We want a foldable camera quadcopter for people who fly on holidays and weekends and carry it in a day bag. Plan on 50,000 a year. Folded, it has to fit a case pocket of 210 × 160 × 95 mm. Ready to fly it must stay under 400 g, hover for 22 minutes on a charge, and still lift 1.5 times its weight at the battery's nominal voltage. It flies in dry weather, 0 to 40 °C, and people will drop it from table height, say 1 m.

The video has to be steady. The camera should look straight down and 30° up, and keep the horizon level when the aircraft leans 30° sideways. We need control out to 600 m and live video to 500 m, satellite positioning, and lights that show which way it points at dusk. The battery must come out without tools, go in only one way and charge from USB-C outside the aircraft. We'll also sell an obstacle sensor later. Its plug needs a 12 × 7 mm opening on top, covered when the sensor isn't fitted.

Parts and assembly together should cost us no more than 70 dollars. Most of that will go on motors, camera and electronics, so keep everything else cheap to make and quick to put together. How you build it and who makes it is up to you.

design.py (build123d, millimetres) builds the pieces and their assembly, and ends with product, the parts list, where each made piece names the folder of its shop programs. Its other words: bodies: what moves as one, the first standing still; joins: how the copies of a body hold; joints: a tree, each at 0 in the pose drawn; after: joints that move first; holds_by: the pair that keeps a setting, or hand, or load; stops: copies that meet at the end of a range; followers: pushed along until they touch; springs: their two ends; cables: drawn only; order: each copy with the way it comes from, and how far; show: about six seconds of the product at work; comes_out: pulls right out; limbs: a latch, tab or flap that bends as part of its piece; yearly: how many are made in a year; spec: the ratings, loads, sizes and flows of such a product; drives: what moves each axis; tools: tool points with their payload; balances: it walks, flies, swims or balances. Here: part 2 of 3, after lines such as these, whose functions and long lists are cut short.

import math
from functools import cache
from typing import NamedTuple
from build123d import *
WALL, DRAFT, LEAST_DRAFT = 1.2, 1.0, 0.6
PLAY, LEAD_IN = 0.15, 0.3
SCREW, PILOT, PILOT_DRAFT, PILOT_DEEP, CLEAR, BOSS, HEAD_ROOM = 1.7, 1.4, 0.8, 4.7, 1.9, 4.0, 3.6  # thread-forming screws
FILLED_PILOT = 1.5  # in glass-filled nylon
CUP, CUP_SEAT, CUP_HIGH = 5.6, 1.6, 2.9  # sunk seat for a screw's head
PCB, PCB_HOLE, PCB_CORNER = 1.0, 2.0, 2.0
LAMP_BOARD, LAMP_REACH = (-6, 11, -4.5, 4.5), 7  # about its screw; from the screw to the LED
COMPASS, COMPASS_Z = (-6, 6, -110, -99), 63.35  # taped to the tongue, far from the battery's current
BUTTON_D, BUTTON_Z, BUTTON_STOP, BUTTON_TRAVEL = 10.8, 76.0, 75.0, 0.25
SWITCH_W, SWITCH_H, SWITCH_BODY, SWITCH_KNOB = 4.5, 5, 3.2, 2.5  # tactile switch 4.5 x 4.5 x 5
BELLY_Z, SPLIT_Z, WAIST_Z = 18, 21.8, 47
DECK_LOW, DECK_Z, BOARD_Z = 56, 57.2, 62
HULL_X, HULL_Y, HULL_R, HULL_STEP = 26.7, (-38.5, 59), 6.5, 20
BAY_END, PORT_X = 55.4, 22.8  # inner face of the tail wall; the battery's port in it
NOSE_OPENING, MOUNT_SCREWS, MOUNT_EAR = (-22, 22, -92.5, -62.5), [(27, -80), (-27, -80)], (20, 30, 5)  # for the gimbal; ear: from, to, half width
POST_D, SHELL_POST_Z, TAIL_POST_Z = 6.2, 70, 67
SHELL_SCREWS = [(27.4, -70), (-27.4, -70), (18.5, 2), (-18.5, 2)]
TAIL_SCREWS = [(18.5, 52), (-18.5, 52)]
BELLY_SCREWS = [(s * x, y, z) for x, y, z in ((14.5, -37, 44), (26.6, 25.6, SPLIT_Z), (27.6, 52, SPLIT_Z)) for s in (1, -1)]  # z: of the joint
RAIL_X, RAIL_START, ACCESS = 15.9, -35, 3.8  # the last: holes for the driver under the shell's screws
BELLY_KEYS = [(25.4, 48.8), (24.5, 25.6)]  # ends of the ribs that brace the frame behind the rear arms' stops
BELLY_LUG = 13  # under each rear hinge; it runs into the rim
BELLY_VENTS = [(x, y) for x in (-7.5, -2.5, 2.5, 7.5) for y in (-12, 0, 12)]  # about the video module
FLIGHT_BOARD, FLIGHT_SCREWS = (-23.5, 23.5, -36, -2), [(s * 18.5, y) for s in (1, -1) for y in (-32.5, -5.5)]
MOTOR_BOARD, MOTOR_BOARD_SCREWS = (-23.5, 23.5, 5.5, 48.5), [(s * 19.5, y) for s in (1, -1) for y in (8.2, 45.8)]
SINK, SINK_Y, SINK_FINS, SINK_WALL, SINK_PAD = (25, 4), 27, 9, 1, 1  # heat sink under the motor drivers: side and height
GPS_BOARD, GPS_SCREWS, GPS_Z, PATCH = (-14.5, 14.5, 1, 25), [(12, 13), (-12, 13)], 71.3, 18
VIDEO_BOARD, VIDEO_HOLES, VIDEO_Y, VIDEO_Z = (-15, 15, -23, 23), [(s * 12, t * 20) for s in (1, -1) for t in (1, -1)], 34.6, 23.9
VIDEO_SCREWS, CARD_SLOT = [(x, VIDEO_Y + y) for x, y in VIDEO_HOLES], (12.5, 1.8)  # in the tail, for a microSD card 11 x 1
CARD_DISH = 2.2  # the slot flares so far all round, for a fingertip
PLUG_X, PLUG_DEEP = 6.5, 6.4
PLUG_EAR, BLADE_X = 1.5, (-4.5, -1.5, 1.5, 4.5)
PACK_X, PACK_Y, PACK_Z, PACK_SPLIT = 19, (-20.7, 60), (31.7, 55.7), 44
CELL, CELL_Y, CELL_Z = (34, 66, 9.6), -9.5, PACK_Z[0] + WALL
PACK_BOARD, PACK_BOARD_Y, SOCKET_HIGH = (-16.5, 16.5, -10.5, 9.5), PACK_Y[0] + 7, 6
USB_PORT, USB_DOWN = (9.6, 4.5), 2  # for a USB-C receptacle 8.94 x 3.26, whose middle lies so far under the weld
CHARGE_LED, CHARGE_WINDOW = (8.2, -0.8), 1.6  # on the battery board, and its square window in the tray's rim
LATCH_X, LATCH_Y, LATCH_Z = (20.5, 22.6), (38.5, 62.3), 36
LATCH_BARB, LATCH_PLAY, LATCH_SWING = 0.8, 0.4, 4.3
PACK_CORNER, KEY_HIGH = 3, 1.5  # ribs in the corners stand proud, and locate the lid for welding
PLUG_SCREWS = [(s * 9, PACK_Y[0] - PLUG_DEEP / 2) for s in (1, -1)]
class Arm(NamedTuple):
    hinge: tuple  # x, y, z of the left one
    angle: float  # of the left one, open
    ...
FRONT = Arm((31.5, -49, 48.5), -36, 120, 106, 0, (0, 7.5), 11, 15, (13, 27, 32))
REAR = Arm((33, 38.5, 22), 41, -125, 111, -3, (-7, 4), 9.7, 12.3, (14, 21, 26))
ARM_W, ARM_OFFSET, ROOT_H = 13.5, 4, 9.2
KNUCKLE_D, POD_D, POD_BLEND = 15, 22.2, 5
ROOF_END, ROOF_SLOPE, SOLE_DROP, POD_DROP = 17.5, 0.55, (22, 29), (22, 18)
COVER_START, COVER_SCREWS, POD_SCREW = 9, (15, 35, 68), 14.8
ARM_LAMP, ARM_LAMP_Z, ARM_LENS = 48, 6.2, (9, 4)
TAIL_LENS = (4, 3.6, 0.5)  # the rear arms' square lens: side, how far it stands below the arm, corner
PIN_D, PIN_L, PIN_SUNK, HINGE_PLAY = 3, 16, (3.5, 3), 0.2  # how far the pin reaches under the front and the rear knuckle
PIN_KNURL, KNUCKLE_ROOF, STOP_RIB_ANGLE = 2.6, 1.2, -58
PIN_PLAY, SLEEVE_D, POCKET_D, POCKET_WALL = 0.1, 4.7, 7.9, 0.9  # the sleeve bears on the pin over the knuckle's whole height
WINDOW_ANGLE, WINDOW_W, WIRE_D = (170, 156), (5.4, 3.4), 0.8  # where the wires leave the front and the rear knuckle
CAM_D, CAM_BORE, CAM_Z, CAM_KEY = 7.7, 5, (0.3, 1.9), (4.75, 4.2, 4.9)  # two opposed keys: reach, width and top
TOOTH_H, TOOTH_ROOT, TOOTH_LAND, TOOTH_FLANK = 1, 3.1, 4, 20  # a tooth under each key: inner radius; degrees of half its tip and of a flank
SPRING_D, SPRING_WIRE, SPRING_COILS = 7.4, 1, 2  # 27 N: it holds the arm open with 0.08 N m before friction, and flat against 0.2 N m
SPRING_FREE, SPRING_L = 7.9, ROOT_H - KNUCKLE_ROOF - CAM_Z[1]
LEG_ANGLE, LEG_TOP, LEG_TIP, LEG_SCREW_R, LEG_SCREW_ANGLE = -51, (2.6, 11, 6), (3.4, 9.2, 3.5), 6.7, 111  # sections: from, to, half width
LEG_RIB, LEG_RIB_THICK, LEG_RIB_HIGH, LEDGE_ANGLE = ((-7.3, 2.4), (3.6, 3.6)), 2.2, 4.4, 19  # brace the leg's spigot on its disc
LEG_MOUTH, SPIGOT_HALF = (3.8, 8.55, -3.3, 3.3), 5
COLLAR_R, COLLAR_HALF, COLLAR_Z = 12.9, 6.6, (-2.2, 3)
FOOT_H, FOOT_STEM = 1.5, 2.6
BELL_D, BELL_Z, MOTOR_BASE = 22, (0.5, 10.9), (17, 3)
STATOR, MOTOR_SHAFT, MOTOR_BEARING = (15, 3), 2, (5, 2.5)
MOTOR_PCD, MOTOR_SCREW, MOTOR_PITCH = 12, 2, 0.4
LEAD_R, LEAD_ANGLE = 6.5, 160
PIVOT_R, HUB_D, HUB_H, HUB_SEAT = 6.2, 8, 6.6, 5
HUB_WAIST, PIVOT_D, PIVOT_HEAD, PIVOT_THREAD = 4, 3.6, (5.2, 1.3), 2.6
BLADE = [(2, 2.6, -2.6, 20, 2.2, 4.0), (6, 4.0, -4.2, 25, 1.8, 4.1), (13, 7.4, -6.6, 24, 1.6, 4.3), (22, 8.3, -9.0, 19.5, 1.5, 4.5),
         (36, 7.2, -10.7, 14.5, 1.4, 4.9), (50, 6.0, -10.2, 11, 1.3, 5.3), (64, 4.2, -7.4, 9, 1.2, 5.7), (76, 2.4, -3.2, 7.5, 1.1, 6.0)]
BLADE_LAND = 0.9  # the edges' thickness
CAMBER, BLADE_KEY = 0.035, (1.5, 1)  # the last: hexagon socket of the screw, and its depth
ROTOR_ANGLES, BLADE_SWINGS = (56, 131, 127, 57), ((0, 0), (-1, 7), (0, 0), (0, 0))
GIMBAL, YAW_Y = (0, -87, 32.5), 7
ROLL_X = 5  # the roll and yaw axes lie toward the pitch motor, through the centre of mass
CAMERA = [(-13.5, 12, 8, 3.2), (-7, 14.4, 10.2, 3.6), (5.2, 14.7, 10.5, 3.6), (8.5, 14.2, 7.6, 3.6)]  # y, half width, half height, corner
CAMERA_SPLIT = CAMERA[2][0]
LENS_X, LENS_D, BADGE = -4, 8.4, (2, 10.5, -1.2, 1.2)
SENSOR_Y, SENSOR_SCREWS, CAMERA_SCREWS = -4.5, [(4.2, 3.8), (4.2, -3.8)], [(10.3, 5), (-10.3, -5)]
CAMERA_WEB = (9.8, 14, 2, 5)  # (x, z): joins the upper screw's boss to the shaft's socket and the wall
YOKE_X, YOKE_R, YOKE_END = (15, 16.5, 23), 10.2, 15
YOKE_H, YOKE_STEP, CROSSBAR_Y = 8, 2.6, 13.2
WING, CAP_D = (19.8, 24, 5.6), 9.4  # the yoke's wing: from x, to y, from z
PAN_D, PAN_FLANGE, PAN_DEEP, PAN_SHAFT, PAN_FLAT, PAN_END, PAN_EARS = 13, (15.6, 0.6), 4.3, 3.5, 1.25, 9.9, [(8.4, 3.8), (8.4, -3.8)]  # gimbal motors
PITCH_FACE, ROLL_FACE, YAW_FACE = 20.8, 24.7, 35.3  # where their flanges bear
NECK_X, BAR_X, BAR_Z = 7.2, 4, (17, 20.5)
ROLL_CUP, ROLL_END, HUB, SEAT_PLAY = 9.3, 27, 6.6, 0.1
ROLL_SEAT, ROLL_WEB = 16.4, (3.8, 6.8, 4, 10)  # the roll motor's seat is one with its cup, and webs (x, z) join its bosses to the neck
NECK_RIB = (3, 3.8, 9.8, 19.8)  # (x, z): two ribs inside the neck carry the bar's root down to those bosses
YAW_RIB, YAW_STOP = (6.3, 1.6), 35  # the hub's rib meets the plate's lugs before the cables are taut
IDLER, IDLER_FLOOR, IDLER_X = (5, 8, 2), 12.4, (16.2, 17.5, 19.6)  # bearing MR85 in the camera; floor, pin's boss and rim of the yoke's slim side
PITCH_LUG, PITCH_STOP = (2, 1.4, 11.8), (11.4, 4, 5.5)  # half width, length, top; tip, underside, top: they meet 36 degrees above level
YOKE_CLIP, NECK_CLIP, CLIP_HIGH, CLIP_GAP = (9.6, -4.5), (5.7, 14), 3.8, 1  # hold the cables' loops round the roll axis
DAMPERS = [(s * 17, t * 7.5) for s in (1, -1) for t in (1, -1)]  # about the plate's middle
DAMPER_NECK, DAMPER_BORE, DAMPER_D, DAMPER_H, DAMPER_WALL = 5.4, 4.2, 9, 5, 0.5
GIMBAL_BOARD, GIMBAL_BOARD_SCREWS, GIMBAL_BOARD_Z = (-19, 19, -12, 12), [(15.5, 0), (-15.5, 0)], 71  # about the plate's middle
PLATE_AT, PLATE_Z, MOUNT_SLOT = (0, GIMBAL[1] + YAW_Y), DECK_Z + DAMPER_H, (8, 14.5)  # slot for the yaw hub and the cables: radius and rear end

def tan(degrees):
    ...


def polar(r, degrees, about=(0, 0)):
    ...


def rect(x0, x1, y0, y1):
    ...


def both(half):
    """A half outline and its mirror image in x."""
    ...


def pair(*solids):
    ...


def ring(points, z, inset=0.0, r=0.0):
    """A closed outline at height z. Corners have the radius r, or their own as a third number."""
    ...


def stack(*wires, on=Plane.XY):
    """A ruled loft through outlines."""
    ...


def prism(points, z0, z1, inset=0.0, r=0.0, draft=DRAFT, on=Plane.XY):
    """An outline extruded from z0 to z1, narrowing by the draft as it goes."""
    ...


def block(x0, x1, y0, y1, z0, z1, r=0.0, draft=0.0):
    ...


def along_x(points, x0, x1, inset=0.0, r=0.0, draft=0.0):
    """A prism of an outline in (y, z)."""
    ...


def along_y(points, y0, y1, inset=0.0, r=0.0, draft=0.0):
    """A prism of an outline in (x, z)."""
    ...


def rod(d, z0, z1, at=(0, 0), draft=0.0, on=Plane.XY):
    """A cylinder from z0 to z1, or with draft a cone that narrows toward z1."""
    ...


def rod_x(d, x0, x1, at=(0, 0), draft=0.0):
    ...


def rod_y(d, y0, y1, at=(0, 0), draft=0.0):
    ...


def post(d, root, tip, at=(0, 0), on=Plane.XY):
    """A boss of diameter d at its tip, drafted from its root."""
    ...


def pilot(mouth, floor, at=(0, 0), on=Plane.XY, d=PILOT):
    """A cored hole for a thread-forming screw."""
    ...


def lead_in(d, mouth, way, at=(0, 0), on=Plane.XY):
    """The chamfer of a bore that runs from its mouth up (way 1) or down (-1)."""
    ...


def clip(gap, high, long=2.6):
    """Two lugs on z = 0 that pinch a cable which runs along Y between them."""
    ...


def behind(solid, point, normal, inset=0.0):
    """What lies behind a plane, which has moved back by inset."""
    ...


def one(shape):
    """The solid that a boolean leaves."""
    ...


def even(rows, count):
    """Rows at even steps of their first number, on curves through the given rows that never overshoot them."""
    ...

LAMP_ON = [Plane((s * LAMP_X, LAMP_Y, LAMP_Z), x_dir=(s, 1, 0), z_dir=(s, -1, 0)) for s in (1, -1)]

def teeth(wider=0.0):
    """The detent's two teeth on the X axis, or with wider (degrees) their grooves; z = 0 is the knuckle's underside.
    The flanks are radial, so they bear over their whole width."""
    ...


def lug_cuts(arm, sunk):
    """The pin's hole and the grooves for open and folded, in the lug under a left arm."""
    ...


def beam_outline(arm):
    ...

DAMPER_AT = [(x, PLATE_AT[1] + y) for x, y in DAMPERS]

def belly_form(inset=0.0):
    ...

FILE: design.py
def card_slot():
    wide, high = CARD_SLOT
    mouth = rect(-wide / 2, wide / 2, VIDEO_Z + PCB, VIDEO_Z + PCB + high)
    return stack(*[ring(mouth, WALL * f - HULL_Y[1], -flare, 0.5) for f, flare in ((1.1, 0), (0.7, 0.02), (0, CARD_DISH))], on=Plane.XZ)


@cache
def make_belly_cover():
    floor, ledge, (rx, ry, _) = BELLY_Z + WALL, PACK_Z[0] - 0.1, REAR.hinge
    with BuildPart() as room:
        add(belly_form(WALL))
        add(pair(rod(BELLY_LUG, BELLY_Z, SPLIT_Z + 2, (rx, ry)), block(RAIL_X, 42, ry - 0.5, ry + 0.5, BELLY_Z, SPLIT_Z + 2)), mode=Mode.SUBTRACT)
        add(pair(*[Plane((rx, ry, 0), x_dir=(x - rx, y - ry, 0), z_dir=(0, 0, 1)) * block(0, math.dist((x, y), (rx, ry)), -0.8, 0.8, BELLY_Z, SPLIT_Z + 2)
                   for x, y, _ in BELLY_SCREWS[2::2]]), mode=Mode.SUBTRACT)  # carry the detent spring's push to the screws
    with BuildPart() as cover:
        add(belly_form())
        add(room.part, mode=Mode.SUBTRACT)
        add(pair(block(RAIL_X - 0.6, RAIL_X + 0.6, RAIL_START, HULL_Y[1] - WALL + 0.3, floor - 0.3, ledge, draft=LEAST_DRAFT)))  # the battery slides on these
        add(pair(*[block(RAIL_X, x, y - 1, y + 1, floor - 0.3, SPLIT_Z + 3, draft=LEAST_DRAFT) for x, y in BELLY_KEYS]))
        add(block(0.1 - PORT_X, PORT_X - 0.1, HULL_Y[1] - WALL - 0.1, HULL_Y[1] - 0.05, SPLIT_Z - 0.5, ledge, draft=LEAST_DRAFT))  # the port's sill
        add([post(POST_D - 0.3, floor - 0.3, z, (x, y)) for x, y, z in BELLY_SCREWS] + [post(BOSS, floor - 0.3, VIDEO_Z, p) for p in VIDEO_SCREWS])
        add([rod(HEAD_ROOM, z - WALL, BELLY_Z - 1, (x, y), -LEAST_DRAFT) for x, y, z in BELLY_SCREWS], mode=Mode.SUBTRACT)
        add([rod(CLEAR, z - 2, z, (x, y)) for x, y, z in BELLY_SCREWS] + [pilot(VIDEO_Z, floor, p) for p in VIDEO_SCREWS], mode=Mode.SUBTRACT)
        add([Pos(x, VIDEO_Y + y) * block(-1.1, 1.1, -4.5, 4.5, BELLY_Z, floor, r=1) for x, y in BELLY_VENTS], mode=Mode.SUBTRACT)
        add([card_slot(), *[rod(ACCESS, BELLY_Z, floor + 1, p) for p in SHELL_SCREWS[2:] + TAIL_SCREWS]], mode=Mode.SUBTRACT)
        for cut in lug_cuts(REAR, PIN_SUNK[1]):
            add(pair(cut), mode=Mode.SUBTRACT)
    return cover.part


# ---------------------------------------------------------------- arms and legs

def pod_at(arm):
    return arm.length, -ARM_OFFSET


def sole_line(arm):
    """The arm's underside, as (x, z)."""
    steps = [(SOLE_DROP[0], 0), (SOLE_DROP[1], arm.sole), (arm.length - POD_DROP[0], arm.sole), (arm.length - POD_DROP[1], arm.pod[0])]
    return [(-60, 0), *(steps if arm.sole else []), (arm.length + 60, arm.pod[0])]


def under_sole(arm, lift=0.0):
    line = sole_line(arm)
    return along_y([(line[0][0], -60), *line, (line[-1][0], -60)], -70, 70, -lift)


def cover_screws(arm):
    """x, y and the underside's z at each screw of an arm's cover."""
    return [(x, -ARM_OFFSET, z) for x, z in zip((*COVER_SCREWS, arm.length - POD_SCREW), (0, arm.sole, arm.sole, arm.pod[0]))]


def leg_screws():
    return [polar(LEG_SCREW_R, LEG_ANGLE + s * LEG_SCREW_ANGLE, pod_at(FRONT)) for s in (1, -1)]


def arm_plan(arm, inset=0.0):
    low = arm.pod[0] - 2
    beam = prism(beam_outline(arm), low, 20, inset - 0.1, draft=LEAST_DRAFT)
    return one(beam.fuse(rod(KNUCKLE_D - 2 * inset, -1, ROOT_H + 1, draft=DRAFT), rod(POD_D - 2 * inset, low, arm.pod[1] + 1, pod_at(arm), DRAFT)))


@cache
def arm_form(arm, inset=0.0):
    """Knuckle, beam with its sloping roof, and motor pod; it runs on under the sole."""
    near, far, end = ARM_W / 2 - ARM_OFFSET, -ARM_W / 2 - ARM_OFFSET, arm.length - ROOF_END
    eave, foot, crest = Vector(arm.rise[0], far, ROOT_H), Vector(arm.rise[1], near, ROOT_H), Vector(arm.rise[2], near, arm.ridge)
    roof = behind(block(0, arm.length, -20, 20, 0, 25), crest, (0, arm.eave - arm.ridge, ARM_W), inset)
    roof = behind(roof, foot, (crest - foot).cross(foot - eave), inset)
    with BuildPart() as form:
        add([roof, block(-20, arm.length, -20, 20, -20, ROOT_H - inset)])
        split(bisect_by=Plane((end - inset * math.hypot(1, ROOF_SLOPE), 0, arm.pod[1]), z_dir=(-1, 0, -ROOF_SLOPE)))
        add(block(end - 9, arm.length + 20, -20, 20, -20, arm.pod[1] - inset))
        add(arm_plan(arm, inset), mode=Mode.INTERSECT)
        if not inset:
            throat = arm.length - math.sqrt(POD_D ** 2 - ARM_W ** 2) / 2
            fillet([edge for edge in form.edges() if abs(edge.center().X - throat) < 0.5 and abs(edge.tangent_at(0.5).Z) > 0.9], POD_BLEND)
    return form.part.solid()


def keyways():
    """Slots through the pocket's wall for the cam's two keys."""
    _, wide, top = CAM_KEY
    return pair(block(POCKET_D / 2 - 1, POCKET_D / 2 + POCKET_WALL + 0.3, -wide / 2 - 0.1, wide / 2 + 0.1, 0, top + TOOTH_H + 0.2, draft=LEAST_DRAFT))


def wire_window(arm):
    """A front knuckle's is open through the roof, for wires that leave upward."""
    rear = arm is REAR
    start, top = POCKET_D / 2 + POCKET_WALL + 0.35, ROOT_H - 2.2 if rear else ROOT_H + 0.1
    return Rot(0, 0, WINDOW_ANGLE[rear]) * block(start, KNUCKLE_D / 2 + 1, -WINDOW_W[rear] / 2, WINDOW_W[rear] / 2, -2, top, draft=LEAST_DRAFT)


@cache
def arm_body(arm):
    pod, top, screws, lamp = pod_at(arm), arm.pod[1], cover_screws(arm), (ARM_LAMP, -ARM_OFFSET)
    with BuildPart() as room:
        add(arm_form(arm, WALL))
        add([post(POCKET_D + 2 * POCKET_WALL, 12, 0), post(BOSS, 20, arm.sole + ARM_LAMP_Z, lamp)], mode=Mode.SUBTRACT)
        add(Rot(0, 0, STOP_RIB_ANGLE) * block(POCKET_D / 2, 14, -0.8, 0.8, 0.2, 12, draft=-LEAST_DRAFT), mode=Mode.SUBTRACT)  # from the heel to the pin
        add([post(BOSS, 20, z + CUP_HIGH, (x, y)) for x, y, z in screws], mode=Mode.SUBTRACT)
        if arm is FRONT:
            add([post(BOSS, 12, CUP_HIGH, p) for p in leg_screws()], mode=Mode.SUBTRACT)
            add([Pos(*pod) * Rot(0, 0, LEG_ANGLE + 180 + s * LEDGE_ANGLE) * block(8.4, POD_D / 2 - 0.3, -1, 1, WALL, top, draft=-LEAST_DRAFT)
                 for s in (1, -1)], mode=Mode.SUBTRACT)  # the leg's disc bears on these
        else:  # ribs that bear the foot's load
            add([Pos(*pod) * Rot(0, 0, a) * block(MOTOR_PCD / 2, POD_D, -0.45, 0.45, arm.pod[0] + WALL, top, draft=-LEAST_DRAFT) for a in (60, -60)],
                mode=Mode.SUBTRACT)
    with BuildPart() as body:
        add(arm_form(arm))
        add([room.part, under_sole(arm)], mode=Mode.SUBTRACT)
        add([rod(POCKET_D, 0, ROOT_H - KNUCKLE_ROOF, draft=LEAST_DRAFT), lead_in(POCKET_D, 0, 1), *keyways()], mode=Mode.SUBTRACT)
        add(rod(SLEEVE_D, 0, ROOT_H - 0.5, draft=-LEAST_DRAFT))
        add([rod(PIN_D + PIN_PLAY, 0, ROOT_H), lead_in(PIN_D + PIN_PLAY, 0, 1), wire_window(arm)], mode=Mode.SUBTRACT)
        add([pilot(z + CUP_HIGH, z + CUP_HIGH + PILOT_DEEP, (x, y), d=FILLED_PILOT) for x, y, z in screws], mode=Mode.SUBTRACT)
        add([pilot(arm.sole + ARM_LAMP_Z, arm.sole + ARM_LAMP_Z + PILOT_DEEP, lamp, d=FILLED_PILOT), rod(2.8, top - 0.5, top + 1, screws[-1])], mode=Mode.SUBTRACT)
        add([rod(MOTOR_SCREW + 0.2, top - WALL, top, polar(MOTOR_PCD / 2, a, pod)) for a in (0, 120, 240)], mode=Mode.SUBTRACT)
        add([rod(5, top - WALL, top, pod), rod(3, top - WALL, top, polar(LEAD_R, LEAD_ANGLE, pod))], mode=Mode.SUBTRACT)
        if arm is FRONT:
            add([pilot(CUP_HIGH, top, p, d=FILLED_PILOT) for p in leg_screws()], mode=Mode.SUBTRACT)
    return body.part


def handed(arm, hand):
    with BuildPart() as body:
        add(arm_body(arm))
        if hand < 0:
            mirror(about=Plane.XZ, mode=Mode.REPLACE)
    return body.part


def make_front_left_arm():
    return handed(FRONT, 1)


def make_front_right_arm():
    return handed(FRONT, -1)


def make_rear_left_arm():
    return handed(REAR, -1)


def make_rear_right_arm():
    return handed(REAR, 1)


def lens_outline():
    return rect(-ARM_LENS[0] / 2, ARM_LENS[0] / 2, -ARM_LENS[1] / 2, ARM_LENS[1] / 2)


def tail_lens_outline():
    half = TAIL_LENS[0] / 2
    return rect(-half, half, -half, half)


def cups(places, grow=0.0):
    """The hollows of sunk screw seats, each under a plate whose underside is z."""
    return [rod(HEAD_ROOM + 2 * grow, z - 1, z + CUP_SEAT + grow, (x, y)) for x, y, z in places]


def arm_cover(arm):
    """Closes the arm's underside, flush inside its walls. About the beam's centre line."""
    half, disc = ARM_W / 2 - WALL - PLAY, POD_D - 2 * WALL - 2 * PLAY - 0.1
    screws = [(x, 0, z) for x, _, z in cover_screws(arm)]
    with BuildPart() as cover:
        with BuildSketch(Plane.XY.offset(-10)):
            Polygon(*rect(COVER_START, arm.length, -half, half), align=None)
            with Locations((arm.length, 0)):
                Circle(disc / 2 + (PLAY if arm is FRONT else 0), mode=Mode.SUBTRACT if arm is FRONT else Mode.ADD)
        extrude(amount=20)
        add(under_sole(arm, WALL), mode=Mode.INTERSECT)
        add(under_sole(arm), mode=Mode.SUBTRACT)
        add([rod(CUP, z + 0.5, z + CUP_HIGH, (x, y)) for x, y, z in screws])
        add([*cups(screws), *[rod(CLEAR, z, z + CUP_HIGH, (x, y)) for x, y, z in screws]], mode=Mode.SUBTRACT)
        window = (prism(lens_outline(), arm.sole, arm.sole + WALL, r=1.8, draft=0) if arm is FRONT else
                  Rot(0, 0, 45) * prism(tail_lens_outline(), arm.sole, arm.sole + WALL, r=TAIL_LENS[2], draft=0))
        add(Pos(ARM_LAMP + LAMP_REACH, 0) * window, mode=Mode.SUBTRACT)
        if arm is REAR:
            add(rod(FOOT_STEM, arm.pod[0], arm.pod[0] + WALL, (arm.length, 0)), mode=Mode.SUBTRACT)
    return cover.part


@cache
def make_front_arm_cover():
    return arm_cover(FRONT)


@cache
def make_rear_arm_cover():
    return arm_cover(REAR)


@cache
def make_arm_lens():
    with BuildPart() as lens:
        add(prism(lens_outline(), 0, WALL, 0.05, 1.8, 0))
        add(prism(lens_outline(), WALL, WALL + 1, -0.9, 1.8, 0))
    return lens.part


@cache
def make_tail_lens():
    """Stands below a rear arm; its sloping face turns the lamp's light toward +X, which is set toward the tail."""
    side, deep, corner = TAIL_LENS
    with BuildPart() as lens:
        add(behind(prism(tail_lens_outline(), WALL, -deep, 0.05, corner, LEAST_DRAFT), (-side / 2, 0, 0), (-1, 0, -1)))
        add(prism(tail_lens_outline(), WALL, WALL + 1, -0.9, corner, 0))
    return lens.part


def leg_section(section):
    x0, x1, half = section
    return [(x0, -half * 0.85, 1.4), (x1, -half, half * 0.6), (x1, half, half * 0.6), (x0, half * 0.85, 1.4)]


def leg_form():
    return stack(ring(leg_section(LEG_TOP), 0), ring(leg_section(LEG_TIP), FOOT_H - FRONT.hinge[2]))


def leg_room(grow=0.0):
    return stack(ring(rect(*LEG_MOUTH), LEG_RIB_HIGH + 0.1, -grow, 1.8), ring(leg_section(LEG_TIP), FOOT_H - FRONT.hinge[2] + WALL - grow, WALL - grow))


LEG_CUPS = [(*polar(LEG_SCREW_R, s * LEG_SCREW_ANGLE), 0) for s in (1, -1)]
FOOT_X = (LEG_TIP[0] + LEG_TIP[1]) / 2


@cache
def make_leg():
    """Closes a front pod; its collar wraps the pod's wall. About the pod's axis, the leg toward +X."""
    tip = FOOT_H - FRONT.hinge[2]
    with BuildPart() as collar:
        add([rod(2 * COLLAR_R, 0, z, draft=DRAFT) & block(5, 20, -COLLAR_HALF, COLLAR_HALF, 0, z, draft=DRAFT) for z in COLLAR_Z])
        add(rod(POD_D + PLAY, 0, COLLAR_Z[1]), mode=Mode.SUBTRACT)
    start, end = (Vector(p) for p in LEG_RIB)
    long, half, disc = (end - start).length, LEG_RIB_THICK / 2, POD_D - 2 * WALL - 2 * PLAY - 0.1
    profile = [(0, 0.2), (long, 0.2), (long, LEG_RIB_HIGH - 0.1), (6, LEG_RIB_HIGH - 0.1), (3, 2.7), (0, WALL + 0.3)]
    rib = Plane(start, x_dir=end - start, z_dir=(0, 0, 1)) * (along_y(profile, -2, 2) & block(0, long, -half, half, 0, 5, draft=LEAST_DRAFT))
    spigot = rod(disc - 0.05, 0.2, LEG_RIB_HIGH, draft=LEAST_DRAFT) & block(LEG_TOP[0], 12, -SPIGOT_HALF, SPIGOT_HALF, 0.2, LEG_RIB_HIGH, draft=LEAST_DRAFT)
    with BuildPart() as leg:
        add([rod(disc, 0, WALL), leg_form(), collar.part])
        add([spigot, rib, rib.mirror(Plane.XZ), *[rod(CUP, 0.5, CUP_HIGH, p) for p in LEG_CUPS]])
        add([leg_room(), *cups(LEG_CUPS), *[rod(CLEAR, 0, CUP_HIGH, p) for p in LEG_CUPS], rod(FOOT_STEM, tip, tip + WALL, (FOOT_X, 0))],
            mode=Mode.SUBTRACT)
    return leg.part


@cache
def make_foot():
    """A pad under z = 0, on a stem with a bead that snaps through its hole."""
    pad = [(x - FOOT_X, y, r) for x, y, r in leg_section(LEG_TIP)]
    with BuildPart() as foot:
        with BuildSketch(Plane.XZ):
            Polygon((0, 0), (FOOT_STEM / 2, 0), (FOOT_STEM / 2, WALL), (FOOT_STEM / 2 + 0.3, WALL), (FOOT_STEM / 2 + 0.3, WALL + 0.4), (0.9, WALL + 1.6),
                    (0, WALL + 1.6), align=None)
        revolve(axis=Axis.Z)
        add(prism(pad, 0, -FOOT_H, draft=12))
    return foot.part


@cache
def make_detent_cam():
    """Each tooth stands under a key, so the turning force goes straight into the arm and the cam doesn't cock."""
    (reach, wide, top), (low, high) = CAM_KEY, CAM_Z
    bar = rect(-6, 6, -wide / 2, wide / 2)
    with BuildPart() as cam:
        add(stack(ring(bar, low), ring(bar, top - 0.6), ring(bar, top, LEAD_IN)))
        add(rod(2 * reach, low, top), mode=Mode.INTERSECT)
        add(rod(SPRING_D + 0.25, high, top), mode=Mode.SUBTRACT)
        add([rod(CAM_D, low, high), *teeth()])
        add([rod(CAM_BORE, low, high), lead_in(CAM_BORE, high, -1)], mode=Mode.SUBTRACT)
    return cam.part


PIN_PROFILE = [(0, 0), (PIN_D / 2 - LEAD_IN, 0), (PIN_D / 2, LEAD_IN), (PIN_D / 2, PIN_L - LEAD_IN), (PIN_D / 2 - LEAD_IN, PIN_L), (0, PIN_L)]


@cache
def make_hinge_pin():
    """Its foot is knurled, and bites into the lug."""
    with BuildPart() as pin:
        with BuildSketch(Plane.XZ):
            Polygon(*PIN_PROFILE, align=None)
        revolve(axis=Axis.Z)
    return pin.part


@cache
def make_detent_spring():
    with BuildPart() as spring:
        with BuildSketch():
            Circle(SPRING_D / 2)
            Circle(SPRING_D / 2 - SPRING_WIRE, mode=Mode.SUBTRACT)
        extrude(amount=SPRING_L)
    return spring.part


# ---------------------------------------------------------------- propellers

def camber_line(row, side=0):
    """Five points from a section's leading to its trailing edge: on its top (side 1), its underside (-1) or between them."""
    x, lead, trail, pitch, thick, high = row
    return [Vector(x, y := lead + (trail - lead) * f, high + y * tan(pitch) + (lead - trail) * CAMBER * 4 * f * (1 - f) + side * (BLADE_LAND + (thick - BLADE_LAND) * full) / 2)
            for f, full in ((0, 0), (0.2, 0.9), (0.45, 1), (0.72, 0.65), (1, 0))]


def chord_curve(points):
    return Edge.make_spline(points, parameters=[0, 0.2, 0.45, 0.72, 1])


@cache
def blade_body():
    """Turns anticlockwise, seen from above. About its pivot; z = 0 is the bell's top."""
    sections = []
    for row in even(BLADE, 20):
        top, under = camber_line(row, 1), camber_line(row, -1)
        sections.append(Wire([chord_curve(top), Edge.make_line(top[-1], under[-1]), chord_curve(under).reversed(), Edge.make_line(under[0], top[0])]))
    with BuildPart() as blade:
        with BuildSketch(Plane.XZ):
            Polygon((0, 0.05), (HUB_D / 2 - 0.1, 0.05), (HUB_D / 2, HUB_WAIST), (HUB_D / 2 - 0.07, HUB_H), (0, HUB_H), align=None)
        revolve(axis=Axis.Z)
        add(Solid.make_loft(sections))
        add([rod(PIVOT_D + PLAY, 0, HUB_H), rod(PIVOT_HEAD[0] + 0.7, HUB_SEAT, HUB_H + 1)], mode=Mode.SUBTRACT)
    return blade.part


def make_ccw_blade():
    with BuildPart() as blade:
        add(blade_body())
    return blade.part


def make_cw_blade():
    with BuildPart() as blade:
        add(blade_body())
        mirror(about=Plane.XZ, mode=Mode.REPLACE)
    return blade.part


def blade_screw_profile(thread=MOTOR_SCREW):
    """(r, z) from the tip up; the shoulder seats on the bell at z = 0."""
    head, under, blank = PIVOT_HEAD[0] / 2, HUB_SEAT + PLAY, (MOTOR_SCREW - 0.65 * MOTOR_PITCH) / 2
    shank = [(thread / 2, 0.25 - PIVOT_THREAD), (thread / 2, -MOTOR_PITCH), (blank, -MOTOR_PITCH)] if thread else [(blank, 0.25 - PIVOT_THREAD)]
    return [(0, -PIVOT_THREAD), (0.7, -PIVOT_THREAD), *shank, (blank, 0), (PIVOT_D / 2, 0), (PIVOT_D / 2, under), (head, under),
            (head, under + PIVOT_HEAD[1] - 0.3), (head - 0.3, under + PIVOT_HEAD[1]), (0, under + PIVOT_HEAD[1])]


@cache
def make_blade_screw():
    with BuildPart() as screw:
        with BuildSketch(Plane.XZ):
            Polygon(*blade_screw_profile(), align=None)
        revolve(axis=Axis.Z)
        with BuildSketch(Plane.XY.offset(blade_screw_profile()[-1][1])):
            RegularPolygon(BLADE_KEY[0] / 2, 6, major_radius=False)
        extrude(amount=-BLADE_KEY[1], mode=Mode.SUBTRACT)
    return screw.part


# ---------------------------------------------------------------- gimbal and camera

# Each gimbal motor's frame: its flange bears on z = 0, its shaft points to -z, and its ears to +X
PITCH_ON = Plane((PITCH_FACE, 0, 0), x_dir=(0, 1, 0), z_dir=(1, 0, 0))
ROLL_ON = Plane((0, ROLL_FACE, 0), x_dir=(0, 0, 1), z_dir=(0, 1, 0))
YAW_ON = Plane((0, YAW_Y, YAW_FACE), x_dir=(0, 1, 0), z_dir=(0, 0, 1))
ROLL_ON_YOKE = Plane(ROLL_ON.origin + Vector(ROLL_X, 0, 0), x_dir=ROLL_ON.x_dir, z_dir=ROLL_ON.z_dir)  # the yaw arm is drawn about the roll axis
PAN_HUB = PAN_END - 3.8  # how far from the flange the driven hub begins


def flat_shaft(z0, z1, d=PAN_SHAFT):
    return one(rod(d, z0, z1) & block(-5, PAN_FLAT - (PAN_SHAFT - d) / 2, -5, 5, z0, z1))


def shaft_hole(on):
    return on.location * flat_shaft(-PAN_END, -PAN_HUB, PAN_SHAFT + SEAT_PLAY)


def motor_seat(on, d=PAN_D + 3):
    """A ring round a gimbal motor's bell, and bosses for its ears."""
    seat = rod(d, 0, -PAN_DEEP - 0.3, draft=-LEAST_DRAFT).fuse(*[post(BOSS, -PAN_DEEP - 0.3, 0, p) for p in PAN_EARS])
    return on.location * one(seat)


def motor_room(on):
    cuts = [rod(PAN_D + 0.9, 0, -PAN_DEEP, draft=LEAST_DRAFT), rod(PAN_SHAFT + 1.3, 0, -PAN_HUB), *[pilot(0, -PAN_DEEP, p) for p in PAN_EARS]]
    return [on.location * cut for cut in cuts]


def camera_form(side, inset=0.0):
    """The front (-1) or rear (1) half of the camera's housing."""
    rows = CAMERA[2::-1] if side < 0 else CAMERA[2:]
    ys = [CAMERA_SPLIT - side * inset / 4, *[row[0] for row in rows[1:-1]], rows[-1][0] - side * inset]
    return stack(*[ring(rect(-w, w, -h, h), -y, inset * (0.75 if y == ys[-1] and side < 0 else 1), r) for y, (_, w, h, r) in zip(ys, rows)], on=Plane.XZ)


def camera_half(side, bosses, holes):
    with BuildPart() as room:
        add(camera_form(side, WALL))
        add(bosses, mode=Mode.SUBTRACT)
    with BuildPart() as half:
        add(camera_form(side))
        add(room.part, mode=Mode.SUBTRACT)
        add(holes, mode=Mode.SUBTRACT)
    return half.part


def shaft_seats():
    """For the pitch motor's shaft with its screw, and for the bearing with the cables' way."""
    floor, reach = PITCH_FACE - PAN_END, CAMERA[2][1]
    shaft = (PITCH_ON.location * flat_shaft(-PAN_END, -PAN_HUB + 1, PAN_SHAFT + SEAT_PLAY)).fuse(rod_x(1.8, floor - WALL, floor + 1))
    bearing = rod_x(IDLER[1] + SEAT_PLAY, -reach - 1, -IDLER_FLOOR).fuse(rod_x(IDLER[1] - 1.2, -reach, 1.1 - IDLER_FLOOR))
    return [one(shaft), one(bearing)]

@cache
def make_camera_front():
    face, reach = CAMERA[0][0], CAMERA[2][1]
    sockets = [along_y(rect(x0, x1, -half, half), CAMERA_SPLIT + 1, face + 0.3, draft=-LEAST_DRAFT)
               for x0, x1, half in ((PITCH_FACE - PAN_END - WALL + 0.07, reach + 1, 2.8), (-reach - 1, 1 - IDLER_FLOOR, IDLER[1] / 2 + 1))]
    bosses = [rod_y(BOSS - 0.2, y, face, p, -LEAST_DRAFT) for points, y in ((SENSOR_SCREWS, SENSOR_Y), (CAMERA_SCREWS, CAMERA_SPLIT + 1)) for p in points]
    pilots = [pilot(-y, PILOT_DEEP - y, p, Plane.XZ) for points, y in ((SENSOR_SCREWS, SENSOR_Y), (CAMERA_SCREWS, CAMERA_SPLIT)) for p in points]
    window = [rod_y(LENS_D + 0.1, face, face + 0.5, (LENS_X, 0)), rod_y(LENS_D + 1.2, face, face + 0.3, (LENS_X, 0), 60),
              rod_y(LENS_D - 2, face, face + 2, (LENS_X, 0)), along_y(rect(*BADGE), face, face + 0.2, r=1.1)]
    web = along_y(rect(*CAMERA_WEB), CAMERA_SPLIT + 1, face + 0.3, draft=-LEAST_DRAFT)
    return camera_half(-1, [*sockets, *bosses, web, rod_y(LENS_D + 2.4, face, face + WALL + 0.4, (LENS_X, 0))], pilots + window + shaft_seats())


@cache
def make_camera_back():
    holes = [cut for p in CAMERA_SCREWS for cut in (rod_y(CLEAR, 0, 12, p), rod_y(HEAD_ROOM - 0.1, CAMERA_SPLIT + WALL, 12, p, -LEAST_DRAFT))]
    half, long, top = PITCH_LUG
    with BuildPart() as back:
        add(camera_half(1, [rod_y(CUP, -1, 12, p, -LEAST_DRAFT) for p in CAMERA_SCREWS], holes))
        add(along_y(rect(-half, half, CAMERA[2][2] - 1.4, top), CAMERA_SPLIT, CAMERA_SPLIT + long, draft=DRAFT))
    return back.part


def yoke_side(x0, x1, inset=0.0, draft=DRAFT):
    """The outline of the yoke's arm: round about the pitch axis, square behind it."""
    return one(rod_x(2 * (YOKE_R - inset), x0, x1, draft=draft).fuse(along_x(rect(0, YOKE_END, -YOKE_H, YOKE_H), x0, x1, inset, 1, draft)))


YOKE_INSIDE = Plane((YOKE_X[0], CROSSBAR_Y, 0), z_dir=(1, tan(LEAST_DRAFT), 0))


def yoke_arm(floor, rim):
    with BuildPart() as arm:
        add([yoke_side(rim, YOKE_X[0] - 1, draft=-DRAFT), rod_x(2 * YOKE_R + 0.9, YOKE_X[0] - 1, rim - YOKE_STEP, draft=DRAFT)])
        split(bisect_by=YOKE_INSIDE)
        add([yoke_side(rim, floor, WALL), along_x(rect(YOKE_END - 2, YOKE_END + 1, -3, 0), rim, floor + 1, draft=DRAFT)], mode=Mode.SUBTRACT)  # room, and the cable's way out
    return arm.part.solid()


@cache
def make_yoke():
    (inner, floor, rim), (slim_floor, boss, slim_rim), (tip, *stop), hub = YOKE_X, IDLER_X, PITCH_STOP, (ROLL_X, 0)
    seat = PIVOT_PIN["d"] - PIVOT_PIN["tight"]
    with BuildPart() as yoke:
        add([yoke_arm(floor, rim), yoke_arm(slim_floor, slim_rim).mirror(Plane.YZ)])
        add(along_x(rect(YOKE_END - 0.9, WING[1], WING[2], YOKE_H - 0.3), rim, WING[0], r=0.5, draft=-DRAFT))
        add([along_y(rect(-inner - 0.5, inner + 0.5, 0.2 - YOKE_H, YOKE_H - 0.2), CROSSBAR_Y, YOKE_END - 0.1),
             rod_y(HUB, ROLL_FACE - PAN_HUB, YOKE_END - 1, hub, -DRAFT), along_y(rect(-PITCH_LUG[0], PITCH_LUG[0], *stop), CROSSBAR_Y + 0.3, tip, draft=DRAFT)])
        add([Plane((ROLL_X + s * YOKE_CLIP[0], YOKE_END - 0.1, YOKE_CLIP[1]), x_dir=(0, 0, 1), z_dir=(0, 1, 0)) * lug
             for s in (1, -1) for lug in clip(CLIP_GAP, CLIP_HIGH)])
        add([motor_seat(PITCH_ON), rod_x(seat + 2.8, -boss, 0.3 - slim_floor, draft=-DRAFT)])
        add([*motor_room(PITCH_ON), rod_x(seat, 1 - inner, -rim), lead_in(seat, -boss, 1, on=Plane.YZ)], mode=Mode.SUBTRACT)
        add([shaft_hole(ROLL_ON_YOKE), rod_y(1.8, CROSSBAR_Y, ROLL_FACE, hub), rod_y(HEAD_ROOM, CROSSBAR_Y, ROLL_FACE - PAN_END - WALL, hub)], mode=Mode.SUBTRACT)
    return yoke.part


@cache
def make_yoke_cover():
    """On the yoke's rim at x = 0, located by a lip."""
    with BuildPart() as cover:
        add([yoke_side(0, WALL, draft=15), rod_x(CAP_D, WALL - 0.2, 2 * WALL, draft=12)])
        add([one(yoke_side(0, -1, WALL + 0.05, 0) - yoke_side(0, -1, WALL + 0.9, 0) & block(-2, 1, -12, -5, -12, 12))])
        add(rod_x(CAP_D - 2, 0, WALL), mode=Mode.SUBTRACT)
    return cover.part


def neck(y0, y1, inset=0.0, draft=DRAFT):
    """The yaw arm's outline from behind: the roll motor's cup and the neck over it."""
    return one(rod_y(2 * (ROLL_CUP - inset), y0, y1, draft=draft).fuse(along_y(rect(-NECK_X - 0.3, NECK_X + 0.3, 0, BAR_Z[1]), y0, y1, inset, 1.5, draft)))


def neck_notch():
    """The way out for the roll motor's cable."""
    return along_y(rect(-2.2, 2.2, BAR_Z[1] - 2, BAR_Z[1] + 1), ROLL_END, ROLL_END - 3)


@cache
def make_yaw_arm():
    wall = ROLL_FACE - PAN_DEEP
    with BuildPart() as arm:
        add(neck(ROLL_END, wall - WALL))
        add([neck(ROLL_END, wall, WALL), neck_notch()], mode=Mode.SUBTRACT)
        add([motor_seat(ROLL_ON, ROLL_SEAT), along_y(rect(-BAR_X, BAR_X, BAR_Z[0], BAR_Z[1] - 0.3), YAW_Y - BAR_X, wall - 0.5, r=0.5, draft=-LEAST_DRAFT)])
        add(pair(along_y(rect(*ROLL_WEB), ROLL_FACE, wall - 0.3, draft=-DRAFT), along_y(rect(*NECK_RIB), ROLL_FACE, wall - 0.3, draft=-LEAST_DRAFT)))
        add([Plane((s * NECK_CLIP[0], wall - WALL, NECK_CLIP[1]), x_dir=(1, 0, 0), z_dir=(0, -1, 0)) * lug for s in (1, -1) for lug in clip(CLIP_GAP, CLIP_HIGH)])
        add(post(HUB, BAR_Z[1] - 1, YAW_FACE - PAN_HUB, (0, YAW_Y)))
        add(block(-YAW_RIB[1] / 2, YAW_RIB[1] / 2, YAW_Y - YAW_RIB[0], YAW_Y, YAW_FACE - PAN_HUB - 0.2, BAR_Z[1] - 0.9, draft=-LEAST_DRAFT))
        add([*motor_room(ROLL_ON), shaft_hole(YAW_ON), rod(1.8, BAR_Z[0] - 1, YAW_FACE, (0, YAW_Y))], mode=Mode.SUBTRACT)
    return arm.part


@cache
def make_roll_cap():
    """On the yaw arm's rim at y = 0, located by a lip."""
    with BuildPart() as cap:
        add(neck(0, WALL, draft=15))
        add(one(neck(0, -1, WALL + 0.05, 0) - neck(0, -1, WALL + 0.9, 0) & block(-12, 12, -2, 1, -12, 0)))
    return cap.part


@cache
def make_gimbal_mount():
    """Fills the opening in the nose's floor and carries the dampers; by its two screws the whole gimbal comes off as one unit."""
    (x0, x1, half), (radius, end), y = MOUNT_EAR, MOUNT_SLOT, PLATE_AT[1]
    with BuildPart() as mount:
        add(prism(rect(*NOSE_OPENING), DECK_LOW, DECK_Z, PLAY, 2.5))
        add(pair(block(x0, x1, y - half, y + half, DECK_LOW, DECK_LOW - WALL, r=1.5, draft=DRAFT)))
        add(block(ROLL_X - radius, ROLL_X + radius, y - radius, y + end, DECK_LOW, DECK_Z, r=radius - 2), mode=Mode.SUBTRACT)
        add([*[rod(DAMPER_NECK, DECK_LOW, DECK_Z, p) for p in DAMPER_AT], *[rod(CLEAR, DECK_LOW - WALL, DECK_LOW, p) for p in MOUNT_SCREWS]], mode=Mode.SUBTRACT)
    return mount.part


@cache
def make_gimbal_plate():
    """Rests on the dampers at z = 0 and carries the yaw motor and the gimbal board."""
    on, high = Plane((ROLL_X, 0, GIMBAL[2] + YAW_FACE - PLATE_Z), x_dir=(0, 1, 0), z_dir=(0, 0, 1)), GIMBAL_BOARD_Z - PLATE_Z
    x, y = (v + DAMPER_D / 2 for v in DAMPERS[0])
    lugs = pair(Rot(0, 0, YAW_STOP) * block(YAW_RIB[1] / 2, YAW_RIB[1] / 2 + 2, -YAW_RIB[0] - 0.5, -HUB / 2 - 0.5, 0, -2.5))
    with BuildPart() as plate:
        add(prism(both([(9, -9.2, 1), (12, -y, 2), (x, -y, 4), (x, y, 4)]), 0, WALL, draft=0))
        add([motor_seat(on), *[post(BOSS - 0.4, WALL - 0.3, high, p) for p in GIMBAL_BOARD_SCREWS], *[Pos(ROLL_X, 0) * lug for lug in lugs]])
        add([*motor_room(on), *[pilot(high, high - PILOT_DEEP, p) for p in GIMBAL_BOARD_SCREWS], *[rod(DAMPER_NECK, 0, WALL, p) for p in DAMPERS]],
            mode=Mode.SUBTRACT)
    return plate.part


@cache
def make_damper():
    """A thin hollow ball of Shore 30 A that stands on the mount at z = 0, with a beaded neck at each end. Four, of 0.7 N/mm each, give the
    gimbal about 45 Hz and pass a fifth of the rotors' shake."""
    neck_r, bore, waist, shoulder = DAMPER_NECK / 2, DAMPER_BORE / 2, DAMPER_D / 2, DAMPER_NECK / 2 + 0.5
    lower = [(shoulder, 0.25), (shoulder, 0), (neck_r, 0), (neck_r, -WALL), (shoulder, -WALL), (shoulder, -WALL - 0.4), (neck_r - 0.1, -WALL - 1.2),
             (bore, -WALL - 1.2), (bore, 0.55), (shoulder - 0.65, 0.62)]
    upper = [(r, DAMPER_H - z) for r, z in lower]
    with BuildPart() as damper:
        with BuildSketch(Plane.XZ):
            with BuildLine():
                Polyline(*lower)
                Polyline(*upper)
                ThreePointArc(lower[0], (waist, DAMPER_H / 2), upper[0])
                ThreePointArc(lower[-1], (waist - DAMPER_WALL, DAMPER_H / 2), upper[-1])
            make_face()
        revolve(axis=Axis.Z)
    return damper.part


PIVOT_PIN = dict(d=IDLER[0] - 0.02, tight=0.04, bore=4, head=6.4, thick=0.5, long=5.1, knurl=2, lead=0.2, mouth=0.4)


@cache
def make_pivot_pin():
    """Pressed into the yoke as far as its head, at z = 0, where a straight knurl bites; the camera's bearing slides on its plain tip.
    The camera's plug, 3 x 1, passes its bore lengthwise."""
    bore, r, head = (PIVOT_PIN[size] / 2 for size in ("bore", "d", "head"))
    top, tip, lead, mouth = PIVOT_PIN["thick"], -PIVOT_PIN["long"], PIVOT_PIN["lead"], PIVOT_PIN["mouth"]
    with BuildPart() as pin:
        with BuildSketch(Plane.XZ):
            Polygon((bore, tip), (r - lead, tip), (r, tip + lead), (r, 0), (head, 0), (head, top), (bore + mouth, top), (bore, top - mouth), align=None)
        revolve(axis=Axis.Z)
    return pin.part


# ---------------------------------------------------------------- battery

def pack_form(side, inset=0.0):
    """The tray (-1) or the lid (1), drafted from the weld between them."""
    far = PACK_Z[side > 0] - side * inset
    outline, lean = rect(-PACK_X, PACK_X, *PACK_Y), abs(far - PACK_SPLIT) * tan(LEAST_DRAFT)
    levels = (PACK_SPLIT - side * inset / 4, 0), (far - side * 0.8, lean), (far, lean + 0.8)
    return stack(*[ring(outline, z, inset + more, PACK_CORNER) for z, more in levels])


def board_slots(side):
    """Ribs on both sides of the battery board's ends."""
    ys = (PACK_BOARD_Y - 0.1 - WALL, PACK_BOARD_Y + PCB + 0.1)
    return pair(*[block(PACK_BOARD[1] - 1.3, PACK_X - 0.6, y, y + WALL, PACK_SPLIT, PACK_Z[side > 0] - side * 0.9, draft=-LEAST_DRAFT / 1.2) for y in ys])


def charging_notches():
    """For the receptacle, and for the lamp that is lit while it charges."""
    return [block(x - wide / 2, x + wide / 2, PACK_Y[0] - 1, PACK_Y[0] + 3, PACK_SPLIT - deep, PACK_SPLIT, draft=-LEAST_DRAFT)
            for x, wide, deep in ((0, USB_PORT[0], USB_DOWN + USB_PORT[1] / 2), (CHARGE_LED[0], CHARGE_WINDOW, CHARGE_WINDOW))]


@cache
def make_battery_tray():
    """With a latch at each side, which thumb and finger squeeze. The charging port is in its nose, so it is charged outside the aircraft."""
    (inner, outer), (root, end), catch = LATCH_X, LATCH_Y, BAY_END - LATCH_PLAY
    latch = [(PACK_X - 0.6, root - 3), (outer, root + 0.5), (outer, catch - 4), (PORT_X + LATCH_BARB - 0.1, catch - 0.5), (PORT_X + LATCH_BARB - 0.1, catch),
             (outer, catch), (outer, end - 3.5), (outer + 0.6, end - 2.5), (outer + 0.6, end), (inner, end), (inner, root + 2.6), (PACK_X - 0.6, root + 2.6)]
    reach = PACK_CORNER - WALL
    key = (block(0.25, reach + 0.3, -0.65, 0.65, PACK_SPLIT, PACK_Z[0] + 0.9, draft=-LEAST_DRAFT),
           block(0.25, reach - 0.25, -0.65, 0.65, PACK_SPLIT, PACK_SPLIT + KEY_HIGH))
    keys = [Pos(PACK_X - PACK_CORNER, y - way * PACK_CORNER) * Rot(0, 0, 45 * way) * rib for y, way in zip(PACK_Y, (-1, 1)) for rib in key]
    with BuildPart() as tray:
        add([pack_form(-1), *pair(prism(latch, PACK_SPLIT, LATCH_Z, draft=LEAST_DRAFT))])
        add([pack_form(-1, WALL), *charging_notches()], mode=Mode.SUBTRACT)
        add([*board_slots(-1), *pair(*keys)])
    return tray.part


def socket_notch():
    return block(-PLUG_X - 0.2, PLUG_X + 0.2, PACK_Y[0] - 1, PACK_Y[0] + 3, PACK_SPLIT, PACK_SPLIT + SOCKET_HIGH + 0.2, draft=LEAST_DRAFT)


@cache
def make_battery_lid():
    with BuildPart() as lid:
        add(pack_form(1))
        add([pack_form(1, WALL), socket_notch()], mode=Mode.SUBTRACT)
        add(board_slots(1))
    return lid.part


PAD_SIZE, PAD_CORNER, PAD_THICK = (CELL[0] - 4, CELL[1] - 6), 3, 3.5


@cache
def make_cell_pad():
    """Foam over the cells, drawn free; the lid squeezes it by a third, and it leaves the cells room to swell."""
    with BuildPart() as pad:
        with BuildSketch():
            RectangleRounded(*PAD_SIZE, PAD_CORNER)
        extrude(amount=PAD_THICK)
    return pad.part


# ---------------------------------------------------------------- boards

def board(size, holes=()):
    with BuildPart() as bare:
        with BuildSketch():
            with Locations(((size[0] + size[1]) / 2, (size[2] + size[3]) / 2)):
                RectangleRounded(size[1] - size[0], size[3] - size[2], PCB_CORNER)
            for hole in holes:
                with Locations(hole):
                    Circle(PCB_HOLE / 2, mode=Mode.SUBTRACT)
        extrude(amount=PCB)
    return bare.part


def sink_section():
    """Across the heat sink, as (x, z): a base against the board, and fins that stand on the deck."""
    side, high = SINK
    pitch, outline = (side - SINK_WALL) / (SINK_FINS - 1), [(side / 2, high), (-side / 2, high), (-side / 2, 0)]
    for k in range(SINK_FINS - 1):
        x = k * pitch - side / 2
        outline += [(x + SINK_WALL, 0), (x + SINK_WALL, high - SINK_WALL), (x + pitch, high - SINK_WALL), (x + pitch, 0)]
    return [*outline, (side / 2, 0)]


def make_heat_sink():
    """Its fins lie along the air's way from the front vents to those in the tail."""
    with BuildPart() as sink:
        with BuildSketch(Plane.XZ):
            Polygon(*sink_section(), align=None)
        extrude(amount=SINK[0] / 2, both=True)
    return sink.part


def make_flight_board():
    return board(FLIGHT_BOARD, FLIGHT_SCREWS)


def make_motor_board():
    return board(MOTOR_BOARD, MOTOR_BOARD_SCREWS)


def make_gimbal_board():
    return board(GIMBAL_BOARD, GIMBAL_BOARD_SCREWS)


def make_lamp_board():
    return board(LAMP_BOARD, [(0, 0)])


def make_battery_board():
    return board(PACK_BOARD)


# ---------------------------------------------------------------- bought parts

def make_screw(d, long, head, high, point=0.25):
    """A pan head screw with a cross recess, bearing on z = 0."""
    with BuildPart() as screw:
        with BuildSketch(Plane.XZ):
            Polygon((0, -long), (0.15 if point > 1 else d / 2 - point, -long), (d / 2, point - long), (d / 2, 0), (head / 2, 0), (head / 2, high * 0.55),
                    (head * 0.33, high), (0, high), align=None)
        revolve(axis=Axis.Z)
        with BuildSketch(Plane.XY.offset(high)):
            Rectangle(head * 0.55, 0.35)
            Rectangle(0.35, head * 0.55)
        extrude(amount=-high * 0.55, mode=Mode.SUBTRACT)
    return screw.part


def make_thermal_pad():
    """Drawn free; the motor board's screws squeeze it by a fifth."""
    with BuildPart() as pad:
        Box(SINK[0], SINK[0], SINK_PAD, align=(Align.CENTER, Align.CENTER, Align.MIN))
    return pad.part


def make_compass_module():
    with BuildPart() as module:
        add(board(COMPASS))
        with Locations((0, (COMPASS[2] + COMPASS[3]) / 2, PCB + 0.45)):
            Box(3, 3, 0.9)
    return module.part


def make_tube(bore, outside, long):
    with BuildPart() as tube:
        with BuildSketch():
            Circle(outside / 2)
            if bore:
                Circle(bore / 2, mode=Mode.SUBTRACT)
        extrude(amount=long)
    return tube.part


THREAD_RELIEF = 1.5 * MOTOR_PITCH  # counterbore over the bell's threads
STATOR_Z, MOTOR_TUBE = 4.2, (6.6, 7.9)  # the stack's underside; the bearing tube's diameter and height
BEARING_Z = (0.6, MOTOR_TUBE[1] - MOTOR_BEARING[1])


def make_motor_base():
    with BuildPart() as base:
        with BuildSketch():
            Circle(MOTOR_BASE[0] / 2)
            with PolarLocations(MOTOR_PCD / 2 + 2.2, 3, 60):
                Circle(4, mode=Mode.SUBTRACT)  # open between the three feet, for air and leads
            with PolarLocations(MOTOR_PCD / 2, 3):
                Circle(MOTOR_SCREW / 2, mode=Mode.SUBTRACT)
        extrude(amount=MOTOR_BASE[1])
        add(rod(MOTOR_TUBE[0], 0, MOTOR_TUBE[1]))
        add([rod(MOTOR_BEARING[0] - 1, 0, 9), rod(MOTOR_BEARING[0], 0, BEARING_Z[0] + MOTOR_BEARING[1]), rod(MOTOR_BEARING[0], BEARING_Z[1], 9)],
            mode=Mode.SUBTRACT)
    return base.part


def make_motor_stator():
    """Nine teeth, each with its coil."""
    with BuildPart() as stator:
        with BuildSketch(Plane.XY.offset(STATOR_Z)):
            Circle(STATOR[0] / 2)
            with PolarLocations(STATOR[0] / 2 - 1, 9, 20):
                Rectangle(4.6, 0.9, mode=Mode.SUBTRACT)
            Circle(MOTOR_TUBE[0] / 2, mode=Mode.SUBTRACT)
        extrude(amount=STATOR[1])
        with Locations((0, 0, STATOR_Z + STATOR[1] / 2)), PolarLocations(5.6, 9):
            Box(2.2, 2.2, STATOR[1] + 1.6)
    return stator.part


def make_motor_bell():
    """Steel ring with twelve magnets, vented cap, shaft and its clip."""
    low, top = BELL_Z
    with BuildPart() as bell:
        with BuildSketch(Plane.XZ):
            Polygon((0, -0.3), (1.7, -0.3), (1.7, BEARING_Z[0] - 0.05), (MOTOR_SHAFT / 2 - 0.02, BEARING_Z[0] - 0.05),
                    (MOTOR_SHAFT / 2 - 0.02, MOTOR_TUBE[1] + 0.05), (1.5, MOTOR_TUBE[1] + 0.05),
                    (1.5, top - 2.6), (BELL_D / 2 - 1, top - 2.6), (BELL_D / 2 - 1, low), (BELL_D / 2, low), (BELL_D / 2, top - 0.5), (BELL_D / 2 - 0.5, top),
                    (MOTOR_SHAFT / 2, top), (MOTOR_SHAFT / 2, top - 0.6), (0, top - 0.6), align=None)
        revolve(axis=Axis.Z)
        with Locations((0, 0, STATOR_Z + STATOR[1] / 2)), PolarLocations(STATOR[0] / 2 + 1.5, 12):
            Box(2.4, 3.4, STATOR[1] + 1)
        with BuildSketch(Plane.XY.offset(top)):
            with Locations((PIVOT_R, 0), (-PIVOT_R, 0)):
                Circle(MOTOR_SCREW / 2)
            with Locations(*[polar(7.2, a) for a in (62, 118, 242, 298)]):
                Circle(2)
        extrude(amount=-2.6, mode=Mode.SUBTRACT)
        add([rod(MOTOR_SCREW + 0.2, top, top - THREAD_RELIEF, (s * PIVOT_R, 0)) for s in (1, -1)], mode=Mode.SUBTRACT)
    return bell.part


def make_pan_stator():
    with BuildPart() as stator:
        with BuildSketch():
            Circle(PAN_FLANGE[0] / 2)
            with Locations(*PAN_EARS):
                Circle(BOSS / 2 - 0.1)
                Circle(CLEAR / 2, mode=Mode.SUBTRACT)
        extrude(amount=PAN_FLANGE[1])
        add([rod(5.6, 0, -3), rod(PAN_D - 3, -0.6, -2.8)])  # bearing tube and windings
        add(rod(PAN_SHAFT + 0.1, 0.1, -4), mode=Mode.SUBTRACT)
    return stator.part


def make_pan_rotor():
    with BuildPart() as rotor:
        add(rod(PAN_D, -0.3, 0.4 - PAN_DEEP))
        add(rod(PAN_D - 2.6, 0, 1.2 - PAN_DEEP), mode=Mode.SUBTRACT)
        add([rod(PAN_SHAFT, 0, 0.3 - PAN_HUB), flat_shaft(0.3 - PAN_HUB, -PAN_END) & rod(PAN_SHAFT - 2 * LEAD_IN, -PAN_END, 0, draft=-30)])
        add(rod(1.6, -PAN_END, 4.5 - PAN_END), mode=Mode.SUBTRACT)
    return rotor.part


def make_camera_module():
    """About its optical axis, which is +Z."""
    with BuildPart() as module:
        add([block(-4.2, 11, -6.3, 6.3, -PCB, 0, r=1), block(-4, 4, -4, 4, 0, 3.5, r=0.6)])
        add(rod(7, 0, SENSOR_Y - CAMERA[0][0] - WALL - 0.6))  # M7 lens
        add([rod(PCB_HOLE, -PCB, 0, (x - LENS_X, z)) for x, z in SENSOR_SCREWS], mode=Mode.SUBTRACT)
    return module.part


def make_gps_module():
    x0, x1, y0, y1 = GPS_BOARD
    with BuildPart() as module:
        add(board(GPS_BOARD, GPS_SCREWS))
        with Locations((0, (y0 + y1) / 2, PCB + 2)):
            Box(PATCH, PATCH, 4)
        add(block(-8, 8, y0 + 6, y1 - 3, 0, -1.6))  # shield
        add(block(-4, 4, y0 + 0.5, y0 + 4.5, 0, -2.9))  # five-pin socket
    return module.part


def make_video_module():
    x0, x1, y0, y1 = VIDEO_BOARD
    with BuildPart() as module:
        add(board(VIDEO_BOARD, VIDEO_HOLES))
        add([block(-13, 13, -16, 3, PCB, PCB + 2.4), block(-7, 7, y1 - 15, y1, PCB, PCB + 1.8), block(-6, 6, y0 + 0.5, y0 + 4.5, PCB, PCB + 2.9)])  # shield, card slot, sockets
        add([block(-9.5, 9.5, -16, 16, 0, -1), *[block(x - 0.5, x + 0.5, -16, 16, -1, -3) for x in range(-9, 10, 3)]])  # heat sink
    return module.part


def blades(y0, y1, grow=0.0):
    return [block(x - 0.3 - grow, x + 0.3 + grow, y0, y1, PACK_SPLIT + 1.5 - grow, PACK_SPLIT + SOCKET_HIGH - 1.5 + grow) for x in BLADE_X]


def make_battery_plug():
    y0, y1 = PACK_Y[0] - PLUG_DEEP, PACK_Y[0]
    with BuildPart() as plug:
        add([block(-PLUG_X, PLUG_X, y0, y1, PACK_SPLIT, DECK_Z), block(-PLUG_X - 5, PLUG_X + 5, y0, y1, DECK_Z, DECK_Z + PLUG_EAR),
             *blades(y1, y1 + 4.5)])
        add([rod(CLEAR, DECK_Z, DECK_Z + PLUG_EAR, p) for p in PLUG_SCREWS], mode=Mode.SUBTRACT)
    return plug.part


def make_battery_socket():
    with BuildPart() as socket:
        add(block(-PLUG_X, PLUG_X, PACK_Y[0], PACK_BOARD_Y, PACK_SPLIT, PACK_SPLIT + SOCKET_HIGH))
        add(blades(PACK_Y[0], PACK_Y[0] + 5, 0.05), mode=Mode.SUBTRACT)
    return socket.part


def make_cell():
    with BuildPart() as cell:
        Box(*CELL, align=(Align.CENTER, Align.MIN, Align.MIN))
        fillet(cell.edges().filter_by(Axis.Y), 1.5)
    return cell.part


def make_switch_body():
    with BuildPart() as body:
        Box(SWITCH_W, SWITCH_W, SWITCH_BODY, align=(Align.CENTER, Align.CENTER, Align.MIN))
        with Locations((0, 0, 0.15)), GridLocations(3, 0, 2, 1):
            Box(0.7, 7.5, 0.3)  # terminals
        add(rod(SWITCH_KNOB + 0.2, SWITCH_BODY, SWITCH_BODY - 0.8 - BUTTON_TRAVEL), mode=Mode.SUBTRACT)
    return body.part


def make_switch_knob():
    with BuildPart() as knob:
        add(rod(SWITCH_KNOB, SWITCH_BODY - 0.8, SWITCH_H))
    return knob.part


# ---------------------------------------------------------------- places

class Limb(NamedTuple):
    name: str
    arm: Arm
    side: int  # 1 left, -1 right
    hand: int  # 1 where its ridge is toward +Y
    spin: int  # 1 anticlockwise from above. The rear pair's hands are exchanged, so that diagonal rotors turn alike

    @property
    def angle(self):
        return self.arm.angle if self.side > 0 else 180 - self.arm.angle

    def at(self, x=0.0, y=0.0, z=0.0):
        hx, hy, hz = self.arm.hinge
        return Pos(self.side * hx, hy, hz) * Rot(0, 0, self.angle) * Pos(x, self.hand * y, z)

    @property
    def motor(self):
        return self.at(*pod_at(self.arm), self.arm.pod[1])


LIMBS = [Limb("front left", FRONT, 1, 1, -1), Limb("front right", FRONT, -1, -1, 1), Limb("rear left", REAR, 1, -1, 1), Limb("rear right", REAR, -1, 1, -1)]
FRONTS, REARS = LIMBS[:2], LIMBS[2:]
UP, G = Rot(180, 0, 0), Pos(*GIMBAL)  # UP: a screw that is driven upward
ROLL_AT = G * Pos(ROLL_X, 0, 0)
FROM_BEHIND, FROM_AHEAD = Rot(-90, 0, 0), Rot(90, 0, 0)
BELLS = [Pos(limb.motor.position) * Rot(0, 0, angle) for limb, angle in zip(LIMBS, ROTOR_ANGLES)]
PIVOTS = [[bell * Rot(0, 0, 180 * k) * Pos(PIVOT_R, 0, BELL_Z[1]) * Rot(0, 0, swing) for k, swing in enumerate(swings)]
          for bell, swings in zip(BELLS, BLADE_SWINGS)]
LEGS = [limb.at(*pod_at(FRONT)) * Rot(0, 0, limb.hand * LEG_ANGLE) for limb in FRONTS]
LAMPS = [on.location for on in LAMP_ON]
